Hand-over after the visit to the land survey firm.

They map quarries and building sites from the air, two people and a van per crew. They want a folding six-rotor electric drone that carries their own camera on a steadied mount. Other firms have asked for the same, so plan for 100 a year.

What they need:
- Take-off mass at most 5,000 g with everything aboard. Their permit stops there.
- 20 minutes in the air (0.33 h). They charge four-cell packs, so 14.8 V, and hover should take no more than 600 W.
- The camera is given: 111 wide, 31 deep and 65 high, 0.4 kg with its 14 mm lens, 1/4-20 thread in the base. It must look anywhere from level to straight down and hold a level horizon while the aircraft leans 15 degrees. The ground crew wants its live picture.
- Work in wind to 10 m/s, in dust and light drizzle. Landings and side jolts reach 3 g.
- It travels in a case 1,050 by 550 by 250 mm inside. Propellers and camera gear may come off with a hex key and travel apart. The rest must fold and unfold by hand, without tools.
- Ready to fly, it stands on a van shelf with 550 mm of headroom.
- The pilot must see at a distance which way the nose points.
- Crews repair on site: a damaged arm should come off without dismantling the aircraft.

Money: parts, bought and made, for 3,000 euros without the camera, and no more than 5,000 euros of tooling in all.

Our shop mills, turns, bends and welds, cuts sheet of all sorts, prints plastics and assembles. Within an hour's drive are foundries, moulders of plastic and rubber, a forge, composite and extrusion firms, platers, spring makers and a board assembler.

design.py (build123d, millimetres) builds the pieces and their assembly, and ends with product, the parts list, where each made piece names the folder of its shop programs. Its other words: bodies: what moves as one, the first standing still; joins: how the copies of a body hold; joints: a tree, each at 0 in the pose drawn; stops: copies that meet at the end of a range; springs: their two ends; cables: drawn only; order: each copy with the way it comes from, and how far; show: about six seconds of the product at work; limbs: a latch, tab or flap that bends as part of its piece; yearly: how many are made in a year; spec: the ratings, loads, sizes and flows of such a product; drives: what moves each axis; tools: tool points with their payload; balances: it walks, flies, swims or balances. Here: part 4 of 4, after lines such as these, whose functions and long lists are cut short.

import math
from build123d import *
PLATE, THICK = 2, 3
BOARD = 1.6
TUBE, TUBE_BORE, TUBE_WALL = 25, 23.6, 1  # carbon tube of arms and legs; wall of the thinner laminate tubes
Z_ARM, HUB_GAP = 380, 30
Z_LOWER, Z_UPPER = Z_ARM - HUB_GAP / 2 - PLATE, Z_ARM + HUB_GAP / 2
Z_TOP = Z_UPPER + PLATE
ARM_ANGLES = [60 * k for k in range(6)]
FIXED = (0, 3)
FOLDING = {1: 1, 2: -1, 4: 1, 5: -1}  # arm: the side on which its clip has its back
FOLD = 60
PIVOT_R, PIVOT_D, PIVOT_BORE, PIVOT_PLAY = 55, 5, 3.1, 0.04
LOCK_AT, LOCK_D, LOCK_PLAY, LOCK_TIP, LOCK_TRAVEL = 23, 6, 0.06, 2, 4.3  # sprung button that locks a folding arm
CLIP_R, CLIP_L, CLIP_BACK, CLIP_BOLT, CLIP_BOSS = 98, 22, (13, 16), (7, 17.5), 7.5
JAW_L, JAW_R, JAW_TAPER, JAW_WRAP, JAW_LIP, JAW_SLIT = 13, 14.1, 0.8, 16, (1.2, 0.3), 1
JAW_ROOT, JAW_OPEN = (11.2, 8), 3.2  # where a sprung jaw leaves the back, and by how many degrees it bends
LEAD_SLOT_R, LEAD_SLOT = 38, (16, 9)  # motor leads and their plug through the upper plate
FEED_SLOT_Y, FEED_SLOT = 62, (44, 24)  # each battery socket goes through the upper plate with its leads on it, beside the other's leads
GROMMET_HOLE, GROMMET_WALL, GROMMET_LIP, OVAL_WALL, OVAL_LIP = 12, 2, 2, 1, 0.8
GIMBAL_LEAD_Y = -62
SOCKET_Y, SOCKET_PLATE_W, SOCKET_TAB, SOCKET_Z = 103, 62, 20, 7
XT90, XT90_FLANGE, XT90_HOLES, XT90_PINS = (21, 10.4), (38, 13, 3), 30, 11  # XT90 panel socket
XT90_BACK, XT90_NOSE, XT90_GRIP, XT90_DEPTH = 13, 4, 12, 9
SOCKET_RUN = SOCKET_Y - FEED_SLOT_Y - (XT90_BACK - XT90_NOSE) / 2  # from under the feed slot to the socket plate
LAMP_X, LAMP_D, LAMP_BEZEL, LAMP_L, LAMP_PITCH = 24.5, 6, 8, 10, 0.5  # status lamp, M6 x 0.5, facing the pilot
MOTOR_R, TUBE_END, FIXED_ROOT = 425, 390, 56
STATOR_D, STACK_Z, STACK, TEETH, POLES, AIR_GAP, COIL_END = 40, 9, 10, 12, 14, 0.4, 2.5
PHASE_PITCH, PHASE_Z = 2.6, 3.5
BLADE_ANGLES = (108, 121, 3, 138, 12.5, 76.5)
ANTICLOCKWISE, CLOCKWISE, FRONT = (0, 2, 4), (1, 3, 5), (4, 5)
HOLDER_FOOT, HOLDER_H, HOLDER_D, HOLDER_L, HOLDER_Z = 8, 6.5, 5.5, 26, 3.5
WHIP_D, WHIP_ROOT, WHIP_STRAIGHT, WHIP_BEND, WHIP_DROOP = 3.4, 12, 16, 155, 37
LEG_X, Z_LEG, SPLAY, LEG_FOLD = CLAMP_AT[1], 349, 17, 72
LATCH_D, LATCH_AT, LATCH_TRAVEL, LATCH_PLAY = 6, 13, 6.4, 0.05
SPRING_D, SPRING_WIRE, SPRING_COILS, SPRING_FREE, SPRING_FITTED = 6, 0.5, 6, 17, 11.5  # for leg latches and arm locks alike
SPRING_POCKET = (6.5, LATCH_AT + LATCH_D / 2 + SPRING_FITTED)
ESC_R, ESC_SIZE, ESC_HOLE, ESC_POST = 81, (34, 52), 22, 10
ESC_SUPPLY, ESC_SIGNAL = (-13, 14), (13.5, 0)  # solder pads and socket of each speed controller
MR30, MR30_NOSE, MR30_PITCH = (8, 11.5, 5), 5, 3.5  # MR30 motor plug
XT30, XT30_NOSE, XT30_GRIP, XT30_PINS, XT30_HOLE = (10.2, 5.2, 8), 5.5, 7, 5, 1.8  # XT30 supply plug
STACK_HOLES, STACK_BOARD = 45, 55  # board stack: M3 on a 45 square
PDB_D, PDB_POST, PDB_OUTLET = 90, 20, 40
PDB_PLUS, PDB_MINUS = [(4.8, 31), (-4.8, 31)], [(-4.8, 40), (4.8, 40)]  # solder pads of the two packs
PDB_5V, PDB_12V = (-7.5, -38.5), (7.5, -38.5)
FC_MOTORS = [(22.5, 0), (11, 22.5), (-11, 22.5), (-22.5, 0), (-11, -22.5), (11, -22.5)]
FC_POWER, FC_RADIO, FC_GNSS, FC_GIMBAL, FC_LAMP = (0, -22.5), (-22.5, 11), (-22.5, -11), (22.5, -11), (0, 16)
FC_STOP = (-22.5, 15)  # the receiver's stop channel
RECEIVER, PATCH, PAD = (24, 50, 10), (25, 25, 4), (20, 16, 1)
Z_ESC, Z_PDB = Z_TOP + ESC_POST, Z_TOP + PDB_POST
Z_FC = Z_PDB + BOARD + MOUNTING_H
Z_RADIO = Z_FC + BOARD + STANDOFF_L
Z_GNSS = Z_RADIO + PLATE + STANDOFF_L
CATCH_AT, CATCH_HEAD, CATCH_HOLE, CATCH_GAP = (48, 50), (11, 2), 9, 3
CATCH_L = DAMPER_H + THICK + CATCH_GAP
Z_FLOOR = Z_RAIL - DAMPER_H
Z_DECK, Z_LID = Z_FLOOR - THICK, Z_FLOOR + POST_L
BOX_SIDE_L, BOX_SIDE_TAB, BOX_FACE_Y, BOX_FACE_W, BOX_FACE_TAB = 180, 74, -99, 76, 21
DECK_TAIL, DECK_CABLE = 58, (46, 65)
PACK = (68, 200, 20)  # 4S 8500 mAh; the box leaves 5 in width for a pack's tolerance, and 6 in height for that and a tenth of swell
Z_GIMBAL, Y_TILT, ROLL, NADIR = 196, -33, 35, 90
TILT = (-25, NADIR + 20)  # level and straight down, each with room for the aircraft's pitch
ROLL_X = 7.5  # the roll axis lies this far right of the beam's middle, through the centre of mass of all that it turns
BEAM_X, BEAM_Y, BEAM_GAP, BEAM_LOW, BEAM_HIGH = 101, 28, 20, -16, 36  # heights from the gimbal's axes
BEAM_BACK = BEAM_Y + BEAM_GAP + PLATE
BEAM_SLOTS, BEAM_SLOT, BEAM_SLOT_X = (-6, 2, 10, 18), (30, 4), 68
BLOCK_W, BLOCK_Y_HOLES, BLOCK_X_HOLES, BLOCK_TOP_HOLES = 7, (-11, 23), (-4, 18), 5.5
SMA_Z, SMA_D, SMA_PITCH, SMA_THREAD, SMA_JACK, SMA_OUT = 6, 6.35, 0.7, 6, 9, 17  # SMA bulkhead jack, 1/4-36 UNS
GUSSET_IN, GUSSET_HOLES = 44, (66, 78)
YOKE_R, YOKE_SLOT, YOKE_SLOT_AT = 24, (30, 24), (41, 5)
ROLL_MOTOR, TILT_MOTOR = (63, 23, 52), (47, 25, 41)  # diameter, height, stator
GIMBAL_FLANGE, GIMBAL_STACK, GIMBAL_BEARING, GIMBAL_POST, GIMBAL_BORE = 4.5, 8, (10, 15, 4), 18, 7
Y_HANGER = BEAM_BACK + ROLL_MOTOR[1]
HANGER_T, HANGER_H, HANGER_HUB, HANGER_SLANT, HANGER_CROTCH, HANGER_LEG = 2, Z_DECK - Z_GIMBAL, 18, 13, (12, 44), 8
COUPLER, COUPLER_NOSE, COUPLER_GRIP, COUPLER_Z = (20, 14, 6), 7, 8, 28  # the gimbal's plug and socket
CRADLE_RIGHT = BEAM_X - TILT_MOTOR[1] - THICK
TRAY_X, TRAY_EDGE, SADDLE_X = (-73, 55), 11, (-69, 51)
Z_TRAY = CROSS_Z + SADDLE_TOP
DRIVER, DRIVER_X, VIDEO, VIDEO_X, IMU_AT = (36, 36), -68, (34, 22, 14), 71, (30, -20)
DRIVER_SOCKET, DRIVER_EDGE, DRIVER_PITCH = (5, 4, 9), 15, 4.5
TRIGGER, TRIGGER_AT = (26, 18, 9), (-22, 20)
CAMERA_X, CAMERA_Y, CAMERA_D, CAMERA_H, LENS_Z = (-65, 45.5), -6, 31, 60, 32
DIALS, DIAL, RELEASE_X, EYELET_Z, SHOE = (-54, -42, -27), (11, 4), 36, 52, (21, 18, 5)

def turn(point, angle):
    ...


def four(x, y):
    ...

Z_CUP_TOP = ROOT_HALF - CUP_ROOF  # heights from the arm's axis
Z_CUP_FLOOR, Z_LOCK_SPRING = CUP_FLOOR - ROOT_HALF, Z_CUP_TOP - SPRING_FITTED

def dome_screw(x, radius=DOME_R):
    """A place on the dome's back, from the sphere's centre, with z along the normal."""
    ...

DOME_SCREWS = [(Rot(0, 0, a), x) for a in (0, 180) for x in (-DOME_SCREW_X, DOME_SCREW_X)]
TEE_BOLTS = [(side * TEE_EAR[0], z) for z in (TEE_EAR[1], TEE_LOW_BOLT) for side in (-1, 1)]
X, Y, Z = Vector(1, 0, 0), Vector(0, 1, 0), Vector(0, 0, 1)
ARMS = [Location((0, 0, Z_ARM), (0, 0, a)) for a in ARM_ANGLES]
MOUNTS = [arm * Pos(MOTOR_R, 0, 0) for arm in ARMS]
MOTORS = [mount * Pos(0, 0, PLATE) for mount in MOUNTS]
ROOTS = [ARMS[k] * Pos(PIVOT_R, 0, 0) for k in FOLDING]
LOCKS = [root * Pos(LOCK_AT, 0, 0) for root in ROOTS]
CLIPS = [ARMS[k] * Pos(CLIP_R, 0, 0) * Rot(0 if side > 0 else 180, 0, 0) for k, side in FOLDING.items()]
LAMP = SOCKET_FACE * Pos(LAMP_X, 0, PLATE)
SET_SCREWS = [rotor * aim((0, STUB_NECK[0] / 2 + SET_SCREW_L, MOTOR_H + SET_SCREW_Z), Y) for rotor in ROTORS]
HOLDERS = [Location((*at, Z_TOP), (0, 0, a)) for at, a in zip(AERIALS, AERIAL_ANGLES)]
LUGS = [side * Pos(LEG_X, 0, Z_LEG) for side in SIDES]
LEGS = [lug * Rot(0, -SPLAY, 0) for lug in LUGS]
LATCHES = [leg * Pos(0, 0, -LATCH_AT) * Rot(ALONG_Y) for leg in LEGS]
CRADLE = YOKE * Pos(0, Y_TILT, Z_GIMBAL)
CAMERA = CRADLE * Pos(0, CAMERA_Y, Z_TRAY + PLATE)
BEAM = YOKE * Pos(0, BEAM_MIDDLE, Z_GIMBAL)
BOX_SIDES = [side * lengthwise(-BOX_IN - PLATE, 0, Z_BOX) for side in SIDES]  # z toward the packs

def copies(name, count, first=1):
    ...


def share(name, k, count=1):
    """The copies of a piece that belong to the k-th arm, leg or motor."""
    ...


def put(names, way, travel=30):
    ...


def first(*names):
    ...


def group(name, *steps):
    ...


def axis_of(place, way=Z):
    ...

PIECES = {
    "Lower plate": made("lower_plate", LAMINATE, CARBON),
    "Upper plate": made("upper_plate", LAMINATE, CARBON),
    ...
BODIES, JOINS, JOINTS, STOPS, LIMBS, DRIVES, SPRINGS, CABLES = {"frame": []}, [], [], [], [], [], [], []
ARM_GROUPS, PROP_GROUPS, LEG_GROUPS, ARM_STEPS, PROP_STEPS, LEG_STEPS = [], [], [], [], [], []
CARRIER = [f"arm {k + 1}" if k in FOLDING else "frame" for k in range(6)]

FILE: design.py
for k, arm in enumerate(ARMS):
    n, out = k + 1, axis_of(arm, X)
    arm_tube = f"Folding arm tube-{list(FOLDING).index(k) + 1}" if k in FOLDING else f"Fixed arm tube-{FIXED.index(k) + 1}"
    mount_copy, cap_copy = (f"Front motor mount-{k - 3}", f"Front mount cap-{k - 3}") if k in FRONT else (f"Motor mount-{n}", f"Mount cap-{n}")
    sleeves = [f"Marker sleeve-{k - 3}"] if k in FRONT else []
    stator_side = [f"Motor base-{n}", f"Motor stator-{n}", f"Motor windings-{n}", *share("Motor bearing", k, 2)]
    rotor_side = [f"Motor magnet ring-{n}", f"Motor bell-{n}", f"Motor shaft-{n}", f"Motor circlip-{n}"]
    hub_copy, prop_copy = (f"{a}-{k // 2 + 1}" for a in (("Right-hand propeller hub", "Anticlockwise propeller") if k in ANTICLOCKWISE else ("Left-hand propeller hub", "Clockwise propeller")))
    BODIES.setdefault(CARRIER[k], []).extend([arm_tube, f"Root bush-{n}", mount_copy, f"Clocking pin-{n}", cap_copy, *sleeves, *share("Cap screw", k, 4), f"Motor plate-{n}", *share("Shelf screw", k, 4),
                                              *share("Motor screw", k, 4), *stator_side])
    BODIES[f"rotor {n}"] = [*rotor_side, hub_copy, f"Set screw-{n}", prop_copy, f"Propeller washer-{n}", *share("Propeller screw", k, 2)]
    JOINS += [[mount_copy, arm_tube, "clamp"], [cap_copy, arm_tube, "clamp"], [f"Root bush-{n}", arm_tube, "press"], [f"Clocking pin-{n}", mount_copy, "press"]]
    JOINS += [[s, arm_tube, "press"] for s in sleeves]  # shrunk on with heat
    steps = [first(arm_tube), *[put(s, out, 120) for s in sleeves], put(f"@mount {n}", -Z), put(cap_copy, Z), put(share("Cap screw", k, 4), Z),
             put(f"@motor {n}", Z), put(share("Shelf screw", k, 4), Z, 40)]
    if k in FOLDING:
        j, side = list(FOLDING).index(k), FOLDING[k]
        block_copy, cup_copy, button_copy, spring_copy = f"Pivot block-{j + 1}", f"Lock cup-{j + 1}", f"Lock button-{j + 1}", f"Latch spring-{j + 3}"
        lock_bushes = share("Lock bush", j, 2)
        BODIES[CARRIER[k]] += [block_copy, cup_copy, spring_copy]
        BODIES[f"lock {n}"] = [button_copy]
        JOINS += [[block_copy, arm_tube, "glue"], [cup_copy, block_copy, "press"], *[[seat, "Lower plate-1", "glue"] for seat in lock_bushes]]
        ARM_GROUPS.append(group(f"lock {n}", first(cup_copy), put(button_copy, Z, 35), put(spring_copy, Z, 15)))
        steps += [put(f"Arm clip-{j + 1}", -out, 70), put(block_copy, -out, 40), put(f"@lock {n}", -Z, 35)]
        in_line = {f"rotor {m + 1}": (ARM_ANGLES[m] - BLADE_ANGLES[m] + 90) % 180 - 90 for m in (k, (k - side) % 6)}
        jaws = {f"clip {n} {name} jaw": JAW_OPEN for name in ("first", "second")}
        JOINTS += [{"name": f"fold {n}", "type": "hinge", "on": "frame", "moves": CARRIER[k], "at": ROOTS[j].position, "axis": -side * Z, "range": [0, FOLD],
                    "after": {**in_line, **jaws, f"lock {n}": LOCK_TRAVEL}, "holds_by": [button_copy, lock_bushes[0]]},
                   {"name": f"lock {n}", "type": "slide", "on": CARRIER[k], "moves": f"lock {n}", "at": LOCKS[j].position, "axis": Z, "range": [0, LOCK_TRAVEL]}]
        STOPS += [{"joint": f"fold {n}", "at": 0, "between": [arm_tube, f"Arm clip-{j + 1}"]}, {"joint": f"fold {n}", "at": FOLD, "between": [arm_tube, f"Stop post-{j + 1}"]},
                  {"joint": f"lock {n}", "at": 0, "between": [button_copy, lock_bushes[0]]}, {"joint": f"lock {n}", "at": LOCK_TRAVEL, "between": [button_copy, block_copy]}]
        SPRINGS.append({"copy": spring_copy, "from": [CARRIER[k], (LOCKS[j] * Pos(0, 0, Z_CUP_TOP)).position], "to": [f"lock {n}", (LOCKS[j] * Pos(0, 0, Z_LOCK_SPRING)).position]})
        LIMBS += [{"name": name, "of": f"Arm clip-{j + 1}", "box": [[-CLIP_L / 2 - 0.2, -TUBE / 2, min(way * JAW_ROOT[1], way * HUB_GAP)],
                                                                   [JAW_L - CLIP_L / 2 + 0.2, CLIP_BACK[0] - 0.1, max(way * JAW_ROOT[1], way * HUB_GAP)]],
                   "at": (CLIPS[j] * Pos((JAW_L - CLIP_L) / 2, JAW_ROOT[0], way * JAW_ROOT[1])).position, "axis": axis_of(CLIPS[j], -way * X), "range": [0, JAW_OPEN]}
                  for name, way in zip(jaws, (1, -1))]
    else:
        j = FIXED.index(k)
        JOINS += [[clamp_copy, arm_tube, "clamp"] for half in (j, j + 2) for clamp_copy in share("Tube clamp", half, 2)]
        ARM_GROUPS.append(group(f"inner clamp {j + 1}", first(f"Tube clamp-{2 * j + 1}"), put(f"Arm screw-{j + 1}", -Z, 8)))
    JOINTS.append({"name": f"rotor {n}", "type": "hinge", "on": CARRIER[k], "moves": f"rotor {n}", "at": MOTORS[k].position, "axis": Z})
    DRIVES.append({"joint": f"rotor {n}", "by": [f"Motor stator-{n}", f"Motor magnet ring-{n}"], "rated": 0.25, "peak": 0.4, "speed": 36000})
    motor = group(f"motor {n}", first(f"Motor plate-{n}"), put(stator_side + rotor_side, Z), put(share("Motor screw", k, 4), -Z))
    ARM_GROUPS += [motor, group(f"mount {n}", first(mount_copy), put(f"Clocking pin-{n}", -Z, 8)), group(f"arm {n}", *steps, put(f"Root bush-{n}", -out, 10))]
    ARM_STEPS.append(put(f"@arm {n}", Z, 60))
    PROP_GROUPS.append(group(f"propeller {n}", first(hub_copy), put(prop_copy, Z), put(f"Propeller washer-{n}", Z), put(share("Propeller screw", k, 2), Z)))
    PROP_STEPS += [put(f"@propeller {n}", Z), put(f"Set screw-{n}", axis_of(SET_SCREWS[k]), 10)]

for k, name in enumerate(("right", "left")):
    n, up, ahead, outward = k + 1, axis_of(LEGS[k]), axis_of(LEGS[k], -Y), axis_of(LEGS[k], X)
    socket_copy, lug_copy, tube_copy, tee_copy, sleeve_copy, skid_copy, pin_copy = (
        f"{a}-{n}" for a in ("Leg socket", "Leg lug", "Leg tube", "Tee joint", "Skid sleeve", "Skid tube", "Latch pin"))
    bushes, feet = share("Sleeve bush", k, 2), share("Foot", k, 2)
    bolts, nuts, *washers = (share(a, m, len(TEE_BOLTS)) for a, m in (("Tee bolt", k), ("Tee nut", k), ("Tee washer", k), ("Tee washer", k + 2)))
    BODIES[f"{name} leg"] = [socket_copy, f"Leg dowel-{n}", f"Latch spring-{n}", tube_copy, tee_copy, *bolts, *nuts, *washers[0], *washers[1],
                             sleeve_copy, skid_copy, *bushes, *feet]
    BODIES[f"{name} latch"] = [pin_copy, f"Latch knob-{n}"]
    JOINS += [[f"Leg dowel-{n}", socket_copy, "press"], [tube_copy, socket_copy, "glue"], [tee_copy, tube_copy, "clamp"], [tee_copy, sleeve_copy, "clamp"],
              *[[b, held, "press"] for b in bushes for held in (sleeve_copy, skid_copy)], *[[f, skid_copy, "press"] for f in feet]]
    JOINTS += [{"name": f"{name} leg fold", "type": "hinge", "on": "frame", "moves": f"{name} leg", "at": LUGS[k].position, "axis": ahead, "range": [0, LEG_FOLD],
                "after": {f"{name} latch": LATCH_TRAVEL}, "holds_by": [pin_copy, lug_copy], "lifted": True},
               {"name": f"{name} latch", "type": "slide", "on": f"{name} leg", "moves": f"{name} latch", "at": LATCHES[k].position, "axis": -up, "range": [0, LATCH_TRAVEL]}]
    STOPS += [*[{"joint": f"{name} leg fold", "at": a, "between": [socket_copy, lug_copy]} for a in (0, LEG_FOLD)],
              *[{"joint": f"{name} latch", "at": a, "between": [pin_copy, socket_copy]} for a in (0, LATCH_TRAVEL)]]
    SPRINGS.append({"copy": f"Latch spring-{n}", "from": [f"{name} leg", (LEGS[k] * Pos(0, 0, -SPRING_POCKET[1])).position],
                    "to": [f"{name} latch", (LEGS[k] * Pos(0, 0, SPRING_FITTED - SPRING_POCKET[1])).position]})
    LEG_GROUPS += [
        group(f"{name} skid", first(tee_copy), put(sleeve_copy, ahead, 130), put(bushes[0], ahead), put(bushes[1], -ahead), put(skid_copy, ahead, 350), put(feet[0], ahead, 45), put(feet[1], -ahead, 45)),
        group(f"{name} leg", first(socket_copy), put(f"Latch spring-{n}", up, 40), put(pin_copy, -ahead, 35), put(f"Latch knob-{n}", ahead, 10), put(lug_copy, up), put(f"Leg dowel-{n}", -ahead),
              put(tube_copy, -up), put(f"@{name} skid", -up, 40), put(washers[0], outward, 10), put(bolts, outward),
              put(washers[1], -outward, 10), put(nuts, -outward, 10))]
    LEG_STEPS.append(put(f"@{name} leg", -Z))

ROLL_FIXED, TILT_FIXED = ([f"{a} motor base-1", f"{a} motor stator-1", f"{a} motor windings-1", *copies(f"{a} motor bearing", 2)] for a in ("Roll", "Tilt"))
ROLL_TURNING, TILT_TURNING = ([f"{a} motor bell-1", f"{a} motor magnet ring-1"] for a in ("Roll", "Tilt"))
CAMERA_PARTS = ["Camera body-1", "Lens mount-1", "Lens-1", "Lens glass-1", *copies("Camera dial", 3), *copies("Camera eyelet", 2)]
BODIES["yoke"] = [*ROLL_TURNING, *copies("Roll screw", 4, 5), "Beam back-1", "Beam front-1", *copies("Beam spacer", 4), *copies("Beam block", 2), *copies("Beam screw", 16),
                  *copies("Beam gusset", 2), *copies("Gusset screw", 4), "Yoke arm-1", "Idler yoke arm-1", *copies("Yoke screw", 4), "Foam pad-2", "Foam pad-3", "Gimbal driver-1",
                  "Video transmitter-1", "Jack washer-1", "Jack nut-1", "Video aerial stem-1", "Video aerial cap-1", *TILT_FIXED, *copies("Tilt screw", 4), "Idler housing-1", "Idler bearing outer ring-1",
                  *copies("Idler screw", 4), "Beam bush-1", *copies("Roll stop", 2), "Tilt stop-1", *copies("Stop screw", 3), "Foam pad-6", "Camera trigger-1"]
BODIES["cradle"] = [*TILT_TURNING, *copies("Tilt screw", 4, 5), "Idler bearing inner ring-1", "Idler axle-1", *copies("Axle screw", 4), *copies("Cradle side", 2), *copies("Cross tube", 2),
                    *copies("Tube plug", 4), *copies("Cradle screw", 4), "Camera tray-1", *copies("Tray saddle", 4), *copies("Saddle screw", 8), "Foam pad-4", "Inertial sensor-1",
                    *CAMERA_PARTS, "Shoe plug-1", "Tripod screw-1", "Journal screw-1"]
JOINTS += [{"name": "gimbal roll", "type": "hinge", "on": "frame", "moves": "yoke", "at": [0, BEAM_BACK, Z_GIMBAL], "axis": Y, "range": [-ROLL, ROLL]},
           {"name": "gimbal tilt", "type": "hinge", "on": "yoke", "moves": "cradle", "at": [0, Y_TILT, Z_GIMBAL], "axis": X, "range": list(TILT)}]
DRIVES += [{"joint": "gimbal roll", "by": ["Roll motor stator-1", "Roll motor magnet ring-1"], "rated": 0.25, "peak": 0.35, "speed": 100},
           {"joint": "gimbal tilt", "by": ["Tilt motor stator-1", "Tilt motor magnet ring-1"], "rated": 0.12, "peak": 0.18, "speed": 100}]
JOINS += [
    # the knurled inserts are melted in
    *[[f"{name} insert-{k + 1}", f"Dome bracket-{k // 2 + 1}", "press"] for name in ("Dome", "Bracket") for k in range(4)],
    # plugs hold by their sprung contacts and are drawn by hand
    *[[f"{name} plug-{k + 1}", f"{name} socket-{k + 1}", "press"] for name, count in (("Battery", 2), ("Motor", 6), ("Supply", 6), ("Gimbal", 1)) for k in range(count)],
    ["Shoe plug-1", "Camera body-1", "press"],
    ["Battery strap-1", "Deck-1", "tie"],  # it goes round the whole box and closes on itself by hook and loop
    *[[f"Motor socket-{n}", f"Speed controller-{n}", "solder"] for n in range(1, 7)], *[[part, "Distribution board-1", "solder"] for part in copies("Supply socket", 6) + copies("Controller fuse", 6)],
    *[[f"Foam pad-{k + 1}", held, "glue"] for k, pair in enumerate((("Radio deck-1", "Radio receiver-1"), ("Beam back-1", "Gimbal driver-1"), ("Beam back-1", "Video transmitter-1"),
                                                                   ("Camera tray-1", "Inertial sensor-1"), ("Gimbal hanger-1", "Gimbal socket-1"),
                                                                   ("Beam back-1", "Camera trigger-1"))) for held in pair],
    *[[f"Tube plug-{k + 1}", f"Cross tube-{k % 2 + 1}", "glue"] for k in range(4)],
    *[[f"Tray saddle-{k + 1}", f"Cross tube-{k // 2 + 1}", "clamp"] for k in range(4)],
    *[[pad, "Box lid-1", "glue"] for pad in copies("Pack cushion", 2)], *[[bar, "Deck-1", "glue"] for bar in copies("Nut bar", 2)],
    *[[f"Side cushion-{k + 1}", f"Box side-{k // 2 + 1}", "glue"] for k in range(4)],
    ["Hanger bush-1", "Gimbal hanger-1", "press"], ["Beam bush-1", "Idler yoke arm-1", "press"], ["Deck bush-1", "Deck-1", "press"]]

# Through bolts have nylon-insert nuts; screws into metal are set with threadlocker, which has no step of its own
# M3 screws of the tube clamps and motor mounts are tightened crosswise to 0.6 N m, until the split is shut; the video jack's nut to 0.9 N m.
# The tee joints' bolts are tightened to 0.25 N m over their nuts' drag, the lower pair first.
# Every lead is soldered on the bench and plugged in the airframe. The distribution board comes with both battery sockets on its leads: they go down
# through the feed slot and are screwed to the socket plate before the hub is shut, and with those four screws out they come back the same way.
ORDER = [
    *ARM_GROUPS, *LEG_GROUPS, *PROP_GROUPS,
    *[group(f"dome bracket {k + 1}", first(f"Dome bracket-{k + 1}"), put(share("Bracket insert", k, 2), -Z, 10),
            *[put(f"Dome insert-{m + 1}", axis_of(DOME_SCREWS[m][0] * dome_screw(DOME_SCREWS[m][1])), 10) for m in (2 * k, 2 * k + 1)]) for k in range(2)],
    group("socket plate", first("Socket plate-1"), put("Status lamp-1", Y, 15), put("Lamp nut-1", -Y, 15)),
    group("distribution board", first("Distribution board-1"), put(copies("Controller fuse", 6), Z, 10), put(copies("Supply socket", 6), Z, 10)),
    group("upper plate", first("Upper plate-1"), put([*copies("Lead grommet", 6), "Feed grommet-1", "Hub grommet-2"], Z, 10), put("Centre ring-1", -Z), put(copies("Ring screw", 4, 5), Z),
          put(copies("Controller spacer", 12) + copies("Stack spacer", 4), Z), put(copies("Spacer screw", 16), -Z),
          put("@dome bracket 1", Z), put("@dome bracket 2", Z), put(copies("Bracket screw", 4), -Z), put(copies("Aerial holder", 2), Z), put(copies("Holder screw", 2), -Z),
          put("@distribution board", Z), put(copies("Board mounting", 4), Z), put("@socket plate", -Z),
          {"put": ["Battery socket-2"], "path": [[0, -XT90_NOSE, 0], [0, 0, -2], [0, XT90_NOSE - SOCKET_RUN, 0], [0, 0, 60]]},
          {"put": ["Battery socket-1"], "path": [[0, -SOCKET_RUN, 0], [0, 0, 60]]}, put(copies("Socket screw", 4), Y)),
    *[group(f"speed controller {n}", first(f"Speed controller-{n}"), put(f"Motor socket-{n}", Z, 10)) for n in range(1, 7)],
    *[group(f"rail {k + 1}", first(f"Damper rail-{k + 1}"), *[put([*share("Damper plate", m, 2), f"Damper rubber-{m + 1}"], -Z) for m in own],
            put([f"Damper nut-{m + 1}" for m in own], Z)) for k, own in enumerate(((0, 3), (1, 2)))],
    group("lid", first("Box lid-1"), put(copies("Pack cushion", 2), -Z)),
    *[group(f"box side {k + 1}", first(f"Box side-{k + 1}"), put(share("Side cushion", k, 2), axis_of(place), 10)) for k, place in enumerate(BOX_SIDES)],
    group("battery box", first("Deck-1"), put("Deck bush-1", Z, 10), put(copies("Nut bar", 2), Z),
          put(copies("Post", 4, 5), Z), put(copies("Deck screw", 4), -Z), put("@box side 1", Z), put("@box side 2", Z), put("Box face-1", Z), put("@lid", Z), put(copies("Lid screw", 4), Z)),
    *[group(f"cross tube {n}", first(f"Cross tube-{n}"), put(f"Tube plug-{n}", X), put(f"Tube plug-{n + 2}", -X), put(f"Tray saddle-{2 * n - 1}", -X),
            put(f"Tray saddle-{2 * n}", X)) for n in (1, 2)],
    group("camera", first(*CAMERA_PARTS), put("Shoe plug-1", Y, 20)),
    group("left cradle side", first("Cradle side-2"), put("Idler axle-1", X), put(copies("Axle screw", 4), -X),
          put(["Idler bearing outer ring-1", "Idler bearing inner ring-1"], -X), put("Journal screw-1", -X)),
    group("left yoke arm", first("Idler yoke arm-1"), put(["Idler housing-1", "Tilt stop-1"], X), put([*copies("Idler screw", 4), "Stop screw-3"], -X), put("Beam bush-1", -X, 20)),
    group("cradle", first("Cradle side-1"), put(TILT_FIXED + TILT_TURNING, X), put(copies("Tilt screw", 4, 5), -X), put("@cross tube 1", -X), put("@cross tube 2", -X),
          put(copies("Cradle screw", 2), X), put("@left cradle side", -X), put(copies("Cradle screw", 2, 3), -X), put("Camera tray-1", Z, 10),
          put(copies("Saddle screw", 8), Z), put("Foam pad-4", -Z), put("Inertial sensor-1", -Z), put("Yoke arm-1", X), put(copies("Tilt screw", 4), X)),
    group("beam", first("Beam back-1"), put(ROLL_FIXED + ROLL_TURNING, Y), put(copies("Roll screw", 4, 5), -Y),
          put(copies("Roll stop", 2), Y), put(copies("Stop screw", 2), -Y), put(["Foam pad-2", "Foam pad-3", "Foam pad-6"], -Y),
          put(["Gimbal driver-1", "Video transmitter-1", "Camera trigger-1"], -Y), put(copies("Beam spacer", 4), -Y), put("Beam block-1", X), put("Beam block-2", -X),
          put(copies("Beam screw", 8), Y), put("Beam front-1", -Y), put(copies("Beam screw", 8, 9), -Y), put(copies("Beam gusset", 2), Z), put(copies("Gusset screw", 4), Z)),
    group("gimbal", first("@beam"), put("@cradle", X), put(copies("Yoke screw", 2), X), put("Jack washer-1", X, 12), put("Jack nut-1", X, 12),
          put("@left yoke arm", -X), put(copies("Yoke screw", 2, 3), -X),
          put("Gimbal hanger-1", Y), put(copies("Roll screw", 4), Y), put("Hanger bush-1", Y, 10), put("Foam pad-5", Y), put("Gimbal socket-1", Y),
          put("@camera", -Y, 80), put("Tripod screw-1", -Z)),
    first("Lower plate-1"), put(["Hub grommet-1", *copies("Lock bush", 8)], Z, 10),
    put(copies("Stop post", 4), Z), put(copies("Post", 4), -Z), put("@inner clamp 1", Z), put("@inner clamp 2", Z), put(["Tube clamp-2", "Tube clamp-4"], Z),
    *ARM_STEPS, put(copies("Tube clamp", 4, 5), Z), put("@upper plate", Z, 35), put(copies("Post screw", 4), Z), put(copies("Ring screw", 4), -Z),
    put(copies("Pivot sleeve", 4), Z, 40), put(copies("Pivot washer", 4), Z, 10), put(copies("Pivot bolt", 4), Z, 45), put(copies("Pivot washer", 4, 5), -Z, 10), put(copies("Pivot nut", 4), -Z, 10),
    put(copies("Hub bolt", 8, 9), Z, 45), put(copies("Hub nut", 8), -Z, 10), *LEG_STEPS, put(copies("Hub bolt", 8), Z, 45),
    *[put(f"@speed controller {n}", Z) for n in range(1, 7)], put(copies("Controller screw", 12), Z),
    *[{"put": [f"Motor plug-{k + 1}"], "path": [list(-axis_of(arm, X) * (MR30_NOSE + 0.5)), [0, 0, 40]]} for k, arm in enumerate(ARMS)],
    put(copies("Supply plug", 6), Z, 10), put("Flight controller-1", Z), put(copies("Stack standoff", 4), Z),
    put("Radio deck-1", Z), put("Foam pad-1", Z), put("Radio receiver-1", Z), put(copies("Stack standoff", 4, 5), Z),
    put(["Satellite receiver-1", "Patch aerial-1"], Z), put(copies("Stack screw", 4), Z),
    put("@rail 1", -Z), put("@rail 2", -Z), put(copies("Rail screw", 4), -Z),
    put("@battery box", -Z, 60), put(copies("Damper nut", 4, 5), -Z),
    *[{"put": [f"Catch pin-{k + 1}"], "path": [[0, 0, CATCH_L + 1], [math.copysign(12, x), math.copysign(70, y), 0]]} for k, (x, y) in enumerate(four(*CATCH_AT))], put(copies("Deck screw", 4, 5), -Z),
    put("@gimbal", -Z, 40), put(copies("Hanger bolt", 4), -Z), put("Gimbal plug-1", Z, 12), put(["Video aerial stem-1", "Video aerial cap-1"], X, 10),
    put("Battery pack-1", Y, 205), put("Battery pack-2", Y, 205), {"put": ["Battery strap-1"], "in_place": "threaded"}, put(copies("Battery plug", 2), Y, 12),
    put("Dome-1", Z, 100), *[put(f"Dome screw-{k + 1}", axis_of(side * dome_screw(x)), 10) for k, (side, x) in enumerate(DOME_SCREWS)],
    *PROP_STEPS]

# ================================================================ cables
# Supply rails
#   14.8 V  two packs, 40 A in hover and 122 A with every drive at its peak: each has 10 AWG leads, an XT90 plug and an ideal diode on the distribution board,
#           so that neither charges the other and an empty socket is dead. Unplugging them is the hard stop. A short opens only its own fuse:
#           125 A in each pack's red lead, 30 A ahead of each speed controller. The flight controller measures each pack ahead of its diode, warns of a lost one, and lands at 3.5 V a cell.
#           Of the packs' 252 Wh, 80% are used by then: 20 minutes at 600 W.
#   5 V     regulator on the distribution board behind a 3 A fuse, 1.5 A: flight controller, and through it radio, satellite receiver, camera trigger and lamp.
#           Each socket that takes 5 V off the flight controller has 4.7 ohms and a resettable 0.2 A fuse of its own: a short in a lead draws under 1 A,
#           until the fuse opens, and the processors run on. The gimbal's socket also has a diode, and 1 k in each signal, against the 12 V that runs beside them.
#   12 V    regulator on the distribution board behind a 3 A fuse, 2 A: gimbal driver, and through it the video transmitter. Its plug fits no other socket.
#   3.3 V   made on the flight controller, each speed controller and the gimbal driver for their own logic and sensors.
# Drives and sensors
#   Rotor motors, 20 A peak: each has its speed controller, fed by two 16 AWG wires with an XT30 plug; three 18 AWG leads run in the arm to an MR30 plug.
#     A shunt holds the current to 20 A and a thermistor lowers that limit when hot. Commutation is sensorless. The low transistor takes
#     the freewheeling current only while the shunt shows current drawn, so that the rotor is never braked and nothing flows back to the diodes.
#     The flight controller arms and stops them by each controller's signal lead, and tells of it by its buzzer and the status lamp.
#     The pilot's guarded stop switch has its own receiver channel and lead to a gate that cuts all six signals past the processors;
#     a controller without signal stops its motor. When the radio link is lost, the receiver holds that channel at "run".
#     The gate cuts only on "stop", not when its lead is dead.
#   Roll and tilt motor, 1 A peak: gimbal driver, by three wires each; the roll motor's pass through its hollow shaft.
#   Inertial sensor on the cradle: gimbal driver, through the tilt motor's hollow shaft.
#   Camera: the lead at its side and the one from its flash shoe end on the camera trigger. The flight controller fires it by the release lead and logs
# each exposure.
RED, SOOT, GREY = "#c0281e plastic", "black rubber", "grey plastic"
HERE, ROLL_AXIS = Pos(), Pos(0, Y_HANGER, Z_GIMBAL)
Z_ESC_TOP, Z_PDB_TOP, Z_FC_TOP, Z_RECEIVER = Z_ESC + BOARD, Z_PDB + BOARD, Z_FC + BOARD, Z_RADIO + PLATE + PAD[2] + RECEIVER[2] / 2
LEAD_BEND, FEED_D, FEED_PITCH, FEED_ROWS, FEED_LEAN, LAMP_LEAD = 9, 4.8, (8, 5), FEED_SLOT_Y + 5, 4, (-14, FEED_SLOT_Y - 7)


def run(body, place, *points):
    """Points of a cable on one body, each (x, y, z) and its heading, in the place's coordinates."""
    return [[body, (place * Pos(at)).position, axis_of(place, Vector(way).normalized())] for at, way in points]


def cable(d, finish, *runs):
    CABLES.append({"d": d, "finish": finish, "through": sum(runs, [])})


def three_cores(*runs):
    """Three thin wires side by side."""
    for k, colour in ((-1, SOOT), (0, RED), (1, GREY)):
        cable(1, colour, [[body, at + Vector(1, 1, 1) * k * 0.7, way] for body, at, way in sum(runs, [])])


def arch(start, end, top):
    """From one upright socket or pad over to another."""
    span = Vector(*end[:2]) - Vector(*start[:2])
    middle, knee = Vector(*start[:2], top) + span / 2, top - span.length / 2
    rise, fall = ([((*p[:2], knee), way)] if knee > p[2] + 1 else [] for p, way in ((start, Z), (end, -Z)))
    return [(start, Z), *rise, (middle, span), *fall, (end, -Z)]


def driver_socket(k):
    """The mouth of a socket on the gimbal driver's right edge, counted from below, in the beam's coordinates."""
    return DRIVER_X + DRIVER_EDGE + DRIVER_SOCKET[0] / 2, 2, SMA_Z + (k - 2.5) * DRIVER_PITCH

for k, arm in enumerate(ARMS):
    spoke, z_lead, z_plug = Rot(0, 0, ARM_ANGLES[k]), PLATE + PHASE_Z, Z_ESC_TOP + MR30[2] / 2
    for phase, past_pivot, colour in ((-1, -6.5, SOOT), (0, 6.3, RED), (1, 8.8, SOOT)):
        y, y_plug = phase * PHASE_PITCH, phase * MR30_PITCH
        cable(2.3, colour,
              run(CARRIER[k], arm, ((MOTOR_R - 14, y, PLATE + STACK_Z - COIL_END), (-2, 0, -3)), ((MOTOR_R - 20.5, y, z_lead), -X), ((TUBE_END - 20, y, z_lead), -X),
                  ((CLIP_R, past_pivot, -2), -X), ((PIVOT_R, past_pivot, -2), -X)),
              run("frame", spoke, ((LEAD_SLOT_R, y_plug, Z_UPPER - 2), Z), ((LEAD_SLOT_R, y_plug, z_plug - LEAD_BEND), Z), ((LEAD_SLOT_R + LEAD_BEND, y_plug, z_plug), X),
                  ((ESC_R - ESC_SIZE[0] / 2 - MR30[0], y_plug, z_plug), X)))
    for side, colour in ((1, RED), (-1, SOOT)):
        start = (PDB_OUTLET, side * XT30_PINS / 2, Z_PDB_TOP + XT30[2] + XT30_GRIP)
        cable(2.6, colour, run("frame", spoke, *arch(start, (ESC_R + ESC_SUPPLY[0], side * ESC_SUPPLY[1], Z_ESC_TOP), start[2] + 13)))
    cable(1.5, GREY, run("frame", HERE, ((*FC_MOTORS[k], Z_FC_TOP), Z), ((*FC_MOTORS[k], Z_FC_TOP + 5), Z)),
          run("frame", spoke, ((36, 0, Z_FC_TOP + 14), X), ((ESC_R + ESC_SIGNAL[0], ESC_SIGNAL[1], Z_ESC_TOP + 6), -Z), ((ESC_R + ESC_SIGNAL[0], ESC_SIGNAL[1], Z_ESC_TOP), -Z)))

# the upper pack feeds the lower socket and the lower pack the upper one, so that their loops lie one inside the other
for k, way in enumerate((-1, 1)):
    y_plug, z_plug, y_pack, z_pack = SOCKET_Y + XT90_NOSE + XT90_GRIP, Z_ARM + way * SOCKET_Z, BOX_FACE_Y + PACK[1], Z_FLOOR + (1.5 - k) * PACK[2]
    for side, inlet, colour in ((1, PDB_PLUS[k], RED), (-1, PDB_MINUS[k], SOOT)):
        pin, x_pack, x_slot, y_slot = side * XT90_PINS / 2, 3 * side - 22 * way, math.copysign(FEED_PITCH[0] / 2, inlet[0]), FEED_ROWS + side * FEED_PITCH[1] / 2
        rise = (x_slot, y_slot + FEED_LEAN, Z_ESC + 5)
        cable(FEED_D, colour, run("frame", HERE, ((x_pack, y_pack, z_pack), Y), (((x_pack + pin) / 2, y_plug + 17 + 8 * k, z_plug - 18 - 8 * k), Z), ((pin, y_plug, z_plug), -Y)))
        cable(FEED_D, colour, run("frame", HERE, ((pin, SOCKET_Y - XT90_BACK, z_plug), -Y), ((x_slot, y_slot, Z_TOP), Z), *arch(rise, (*inlet, Z_PDB_TOP), Z_PDB_TOP + math.dist(rise[:2], inlet) / 2)))
three_cores(run("frame", HERE, *arch((*FC_LAMP, Z_FC_TOP), (*LAMP_LEAD, Z_ESC), Z_FC_TOP + 20), ((*LAMP_LEAD, Z_UPPER - 3), -Z)), run("frame", LAMP, ((0, 0, -LAMP_L), Z)))

cable(2, RED, run("frame", HERE, *arch((*PDB_5V, Z_PDB_TOP), (*FC_POWER, Z_FC_TOP), Z_FC_TOP + 14)))
for socket_at, end in ((FC_RADIO, (-RECEIVER[0] / 2, FC_RADIO[1], Z_RECEIVER)), (FC_GNSS, (FC_GNSS[0], 0, Z_GNSS - 2))):
    three_cores(run("frame", HERE, ((*socket_at, Z_FC_TOP), Z), ((*socket_at, Z_FC_TOP + 4), Z), ((-STACK_BOARD / 2 - 4, socket_at[1], Z_RADIO + 1), Z), (end, X)))
cable(1, SOOT, run("frame", HERE, ((*FC_STOP, Z_FC_TOP), Z), ((*FC_STOP, Z_FC_TOP + 4), Z), ((-STACK_BOARD / 2 - 4, FC_STOP[1], Z_RADIO + 1), Z),
                   ((-RECEIVER[0] / 2, FC_STOP[1], Z_RECEIVER), X)))
for place, side in zip(HOLDERS, (-1, 1)):
    cable(1.2, GREY, run("frame", HERE, ((RECEIVER[0] / 2, side * 15, Z_RECEIVER), X), ((ESC_R, side * 22, Z_FC + 5), (1, 0, -1.5))),
          run("frame", place, ((-11, 5.2, 1.5), X), ((0, 5.2, 2), X), ((WHIP_ROOT, 0, HOLDER_Z), (3, -1, 0))))
    droop = [(turn((0, WHIP_BEND), -angle), turn((1, 0), -angle)) for angle in (0, WHIP_DROOP / 2, WHIP_DROOP)]
    cable(WHIP_D, "#d5dce2 plastic", run("frame", place, ((WHIP_ROOT, 0, HOLDER_Z), X),
                                         *[((WHIP_ROOT + WHIP_STRAIGHT + x, 0, HOLDER_Z - WHIP_BEND + z), (u, 0, w)) for (x, z), (u, w) in droop]))

# the gimbal's supply and control leads: down through both plates, over the battery box and through the deck to their plug; from its socket through the roll motor's shaft
Y_COUPLER = HANGER_T + PAD[2] + COUPLER[2] / 2
for k, (start, top, colour) in enumerate((((*PDB_12V, Z_PDB_TOP), Z_PDB_TOP + 17, RED), ((*FC_GIMBAL, Z_FC_TOP), Z_FC_TOP + 16, SOOT))):
    side, window, (deck_x, deck_y) = 2.6 * k - 1.3, GIMBAL_LEAD_Y, DECK_CABLE
    leave = arch(start, (side, window, Z_ESC), top) if k == 0 else [(start, Z), ((*FC_GIMBAL, Z_FC_TOP + 5), Z), ((9, -30, top), (-1, -3, 0)), ((side, window, Z_ESC), -Z)]
    cable(2, colour,
          run("frame", HERE, *leave, ((side, window, Z_LOWER - GROMMET_LIP), -Z), ((side + 6, window + 12, Z_LID + 6), (1, 2, 0)), ((20 + side, 20, Z_LID + 6), Y),
              ((deck_x - 9, deck_y - side, Z_LID + 6), X), ((deck_x, deck_y - side, Z_LID - 3), -Z), ((deck_x, deck_y - side, Z_DECK - 4), -Z)),
          run("frame", ROLL_AXIS, ((15 + side, 1, 76), (-2, 1, -2)), ((side, Y_COUPLER, COUPLER_Z + COUPLER[1] / 2 + COUPLER_GRIP), -Z)))
    cable(2, colour,
          run("frame", ROLL_AXIS, ((side, Y_COUPLER, COUPLER_Z - COUPLER[1] / 2), -Z), ((side, 11, 8), -Z), ((side, HANGER_T, 0.6), -Y)),
          run("yoke", BEAM, ((ROLL_X + side, BEAM_GAP / 2 + PLATE, 0.6), -Y), ((ROLL_X + side - 10, 2 - 2.6 * k, 0.6), -X), (driver_socket(1 - k), -X)))
three_cores(run("frame", ROLL_AXIS, ((0, -GIMBAL_FLANGE / 2, 0.5 - ROLL_MOTOR[0] / 2), -Z), ((0, 7, -40), Y), ((0, 16, -30), Z), ((0, 16, -14), Z), ((0, HANGER_T, -1.6), -Y)),
            run("yoke", BEAM, ((ROLL_X, BEAM_GAP / 2 + PLATE, -1.6), -Y), ((-12, -3.5, -1.6), -X), (driver_socket(2), -X)))
cable(2, RED, run("yoke", BEAM, (driver_socket(3), X), ((VIDEO_X - VIDEO[0] / 2, 2, SMA_Z), X)))

# the camera trigger's release lead comes the same way; its video lead runs along the beam
TRIGGER_BOX = BEAM * Pos(TRIGGER_AT[0], BEAM_GAP / 2 - PAD[2] - TRIGGER[2] / 2, TRIGGER_AT[1])
cable(1.5, GREY, run("frame", ROLL_AXIS, ((0, Y_COUPLER - 1.5, COUPLER_Z - COUPLER[1] / 2), -Z), ((0, 8, 8), -Z), ((0, HANGER_T, 2.4), -Y)),
      run("yoke", BEAM, ((ROLL_X, BEAM_GAP / 2 + PLATE, 2.4), -Y), ((ROLL_X - 2, 4.5, 10), (-1, 0, 2))), run("yoke", TRIGGER_BOX, ((TRIGGER[0] / 2, 0, -3), -X)))
cable(1.5, SOOT, run("yoke", TRIGGER_BOX, ((TRIGGER[0] / 2, 0, 3), X)), run("yoke", BEAM, ((VIDEO_X - VIDEO[0] / 2, 4.5, SMA_Z + 6), X)))

# the tilt motor's and the inertial sensor's leads leave the beam by its upper right slot
TILT_AXIS, Z_SLOT = CRADLE * Pos(BEAM_X, 0, 0), BEAM_SLOTS[-1] + 0.4
three_cores(run("yoke", BEAM, (driver_socket(4), X), ((-36, -4, 13), X), ((GUSSET_IN, -4, Z_SLOT), X), ((BEAM_SLOT_X - 4, -BEAM_GAP / 2 - 1, Z_SLOT), (1, -1, 0))),
            run("yoke", TILT_AXIS, ((-GIMBAL_FLANGE / 2, TILT_MOTOR[0] / 2 - 0.5, 0), -Y)))
cable(1.5, GREY, run("yoke", BEAM, (driver_socket(5), X), ((-36, -1.5, Z_SLOT), X), ((GUSSET_IN + 10, -1, Z_SLOT), X), ((BEAM_SLOT_X + 7, -BEAM_GAP / 2 - 1, Z_SLOT), (1, -1, 0))),
      run("yoke", TILT_AXIS, ((THICK / 2, *YOKE_SLOT_AT), (3, -1, 0)), ((17, 18, 3), -Y), ((THICK, 0, 0), -X)),
      run("cradle", CRADLE, ((CRADLE_RIGHT, 0, 0), -X), ((CRADLE_RIGHT - 10, -4, -12), -Z), ((TRAY_X[1] - 2, IMU_AT[1], Z_TRAY - 3), -X), ((IMU_AT[0] + PAD[0] / 2, IMU_AT[1], Z_TRAY - 3), -X)))

# the camera's two leads hang in loops, so that it can tilt
cable(2.5, SOOT, run("cradle", CRADLE, ((CAMERA_X[0], 2, 0), -X)),
      run("yoke", CRADLE, ((-79, 4, 16), Z), ((-BEAM_X, 22, 38), (-2, 1, 0)), ((-119, 42, 16), (0, 1, -1))),
      run("yoke", BEAM, ((-BEAM_X - THICK, 0, SMA_Z), X), ((BLOCK_W - BEAM_X, 0, SMA_Z), X), ((DRIVER_X, -7.7, 15), (2, 0, 1))),
      run("yoke", TRIGGER_BOX, ((-23, -12.2, 3), X), ((-7.7, -12.2, 3), X), ((0, -TRIGGER[2] / 2, 3), Y)))
cable(3, SOOT, run("cradle", CAMERA, ((-4, CAMERA_D / 2 - SHOE[1] / 2, CAMERA_H + SHOE[2] + 4), -Y)),
      run("yoke", CRADLE, ((-46, -44, 5), -X), ((-73, -36, 25), Z), ((-56, -8, 64), (1, 3, 1))),
      run("yoke", BEAM, ((-GUSSET_HOLES[1], 0, BEAM_HIGH + 6), -Z), ((-GUSSET_HOLES[1], 0, BEAM_HIGH - 3), -Z), ((11 - GUSSET_HOLES[1], 1, TRIGGER_AT[1] + 2), X)),
      run("yoke", TRIGGER_BOX, ((-TRIGGER[0] / 2, -1, 2), X)))

SPIN = {f"rotor {k + 1}": 1 if k in ANTICLOCKWISE else -1 for k in range(6)}


def flying(turns, **gimbal):
    return {**{rotor: way * 360 * turns for rotor, way in SPIN.items()}, **{f"gimbal {axis}": angle for axis, angle in gimbal.items()}}


product = {
    "name": "Surveying hexacopter",
    "yearly": 100,
    "pieces": PIECES,
    "bodies": BODIES,
    "joins": JOINS,
    "joints": JOINTS,
    "stops": STOPS,
    "limbs": LIMBS,
    "springs": SPRINGS,
    "drives": DRIVES,
    "tools": [{"on": "Camera tray-1", "at": CRADLE.position, "payload_kg": 0.4}],
    "balances": True,
    "cables": CABLES,
    "order": ORDER,
    "show": [{"move": flying(1), "seconds": 1, "steady": True},
             {"move": flying(4, tilt=NADIR), "seconds": 1.5, "steady": True},
             {"move": flying(6, roll=ROLL), "seconds": 1, "steady": True},
             {"move": flying(9, roll=-ROLL), "seconds": 1.5, "steady": True},
             {"move": flying(11, roll=0, tilt=0), "seconds": 1, "steady": True}],
    "spec": {"grams": 5000, "size": [None, None, 498], "volts": 14.8, "watts": 600, "run_hours": 0.33,
             # one rotor's full thrust, its peak torque with a side jolt of 3 g, and a landing at 3 g
             "loads": [{"on": "Front motor mount-2", "newtons": 15, "way": Z, "at": MOUNTS[5].position}, {"joint": "fold 6", "newton_metres": 3},
                       {"joint": "right leg fold", "newton_metres": 8}]},
}
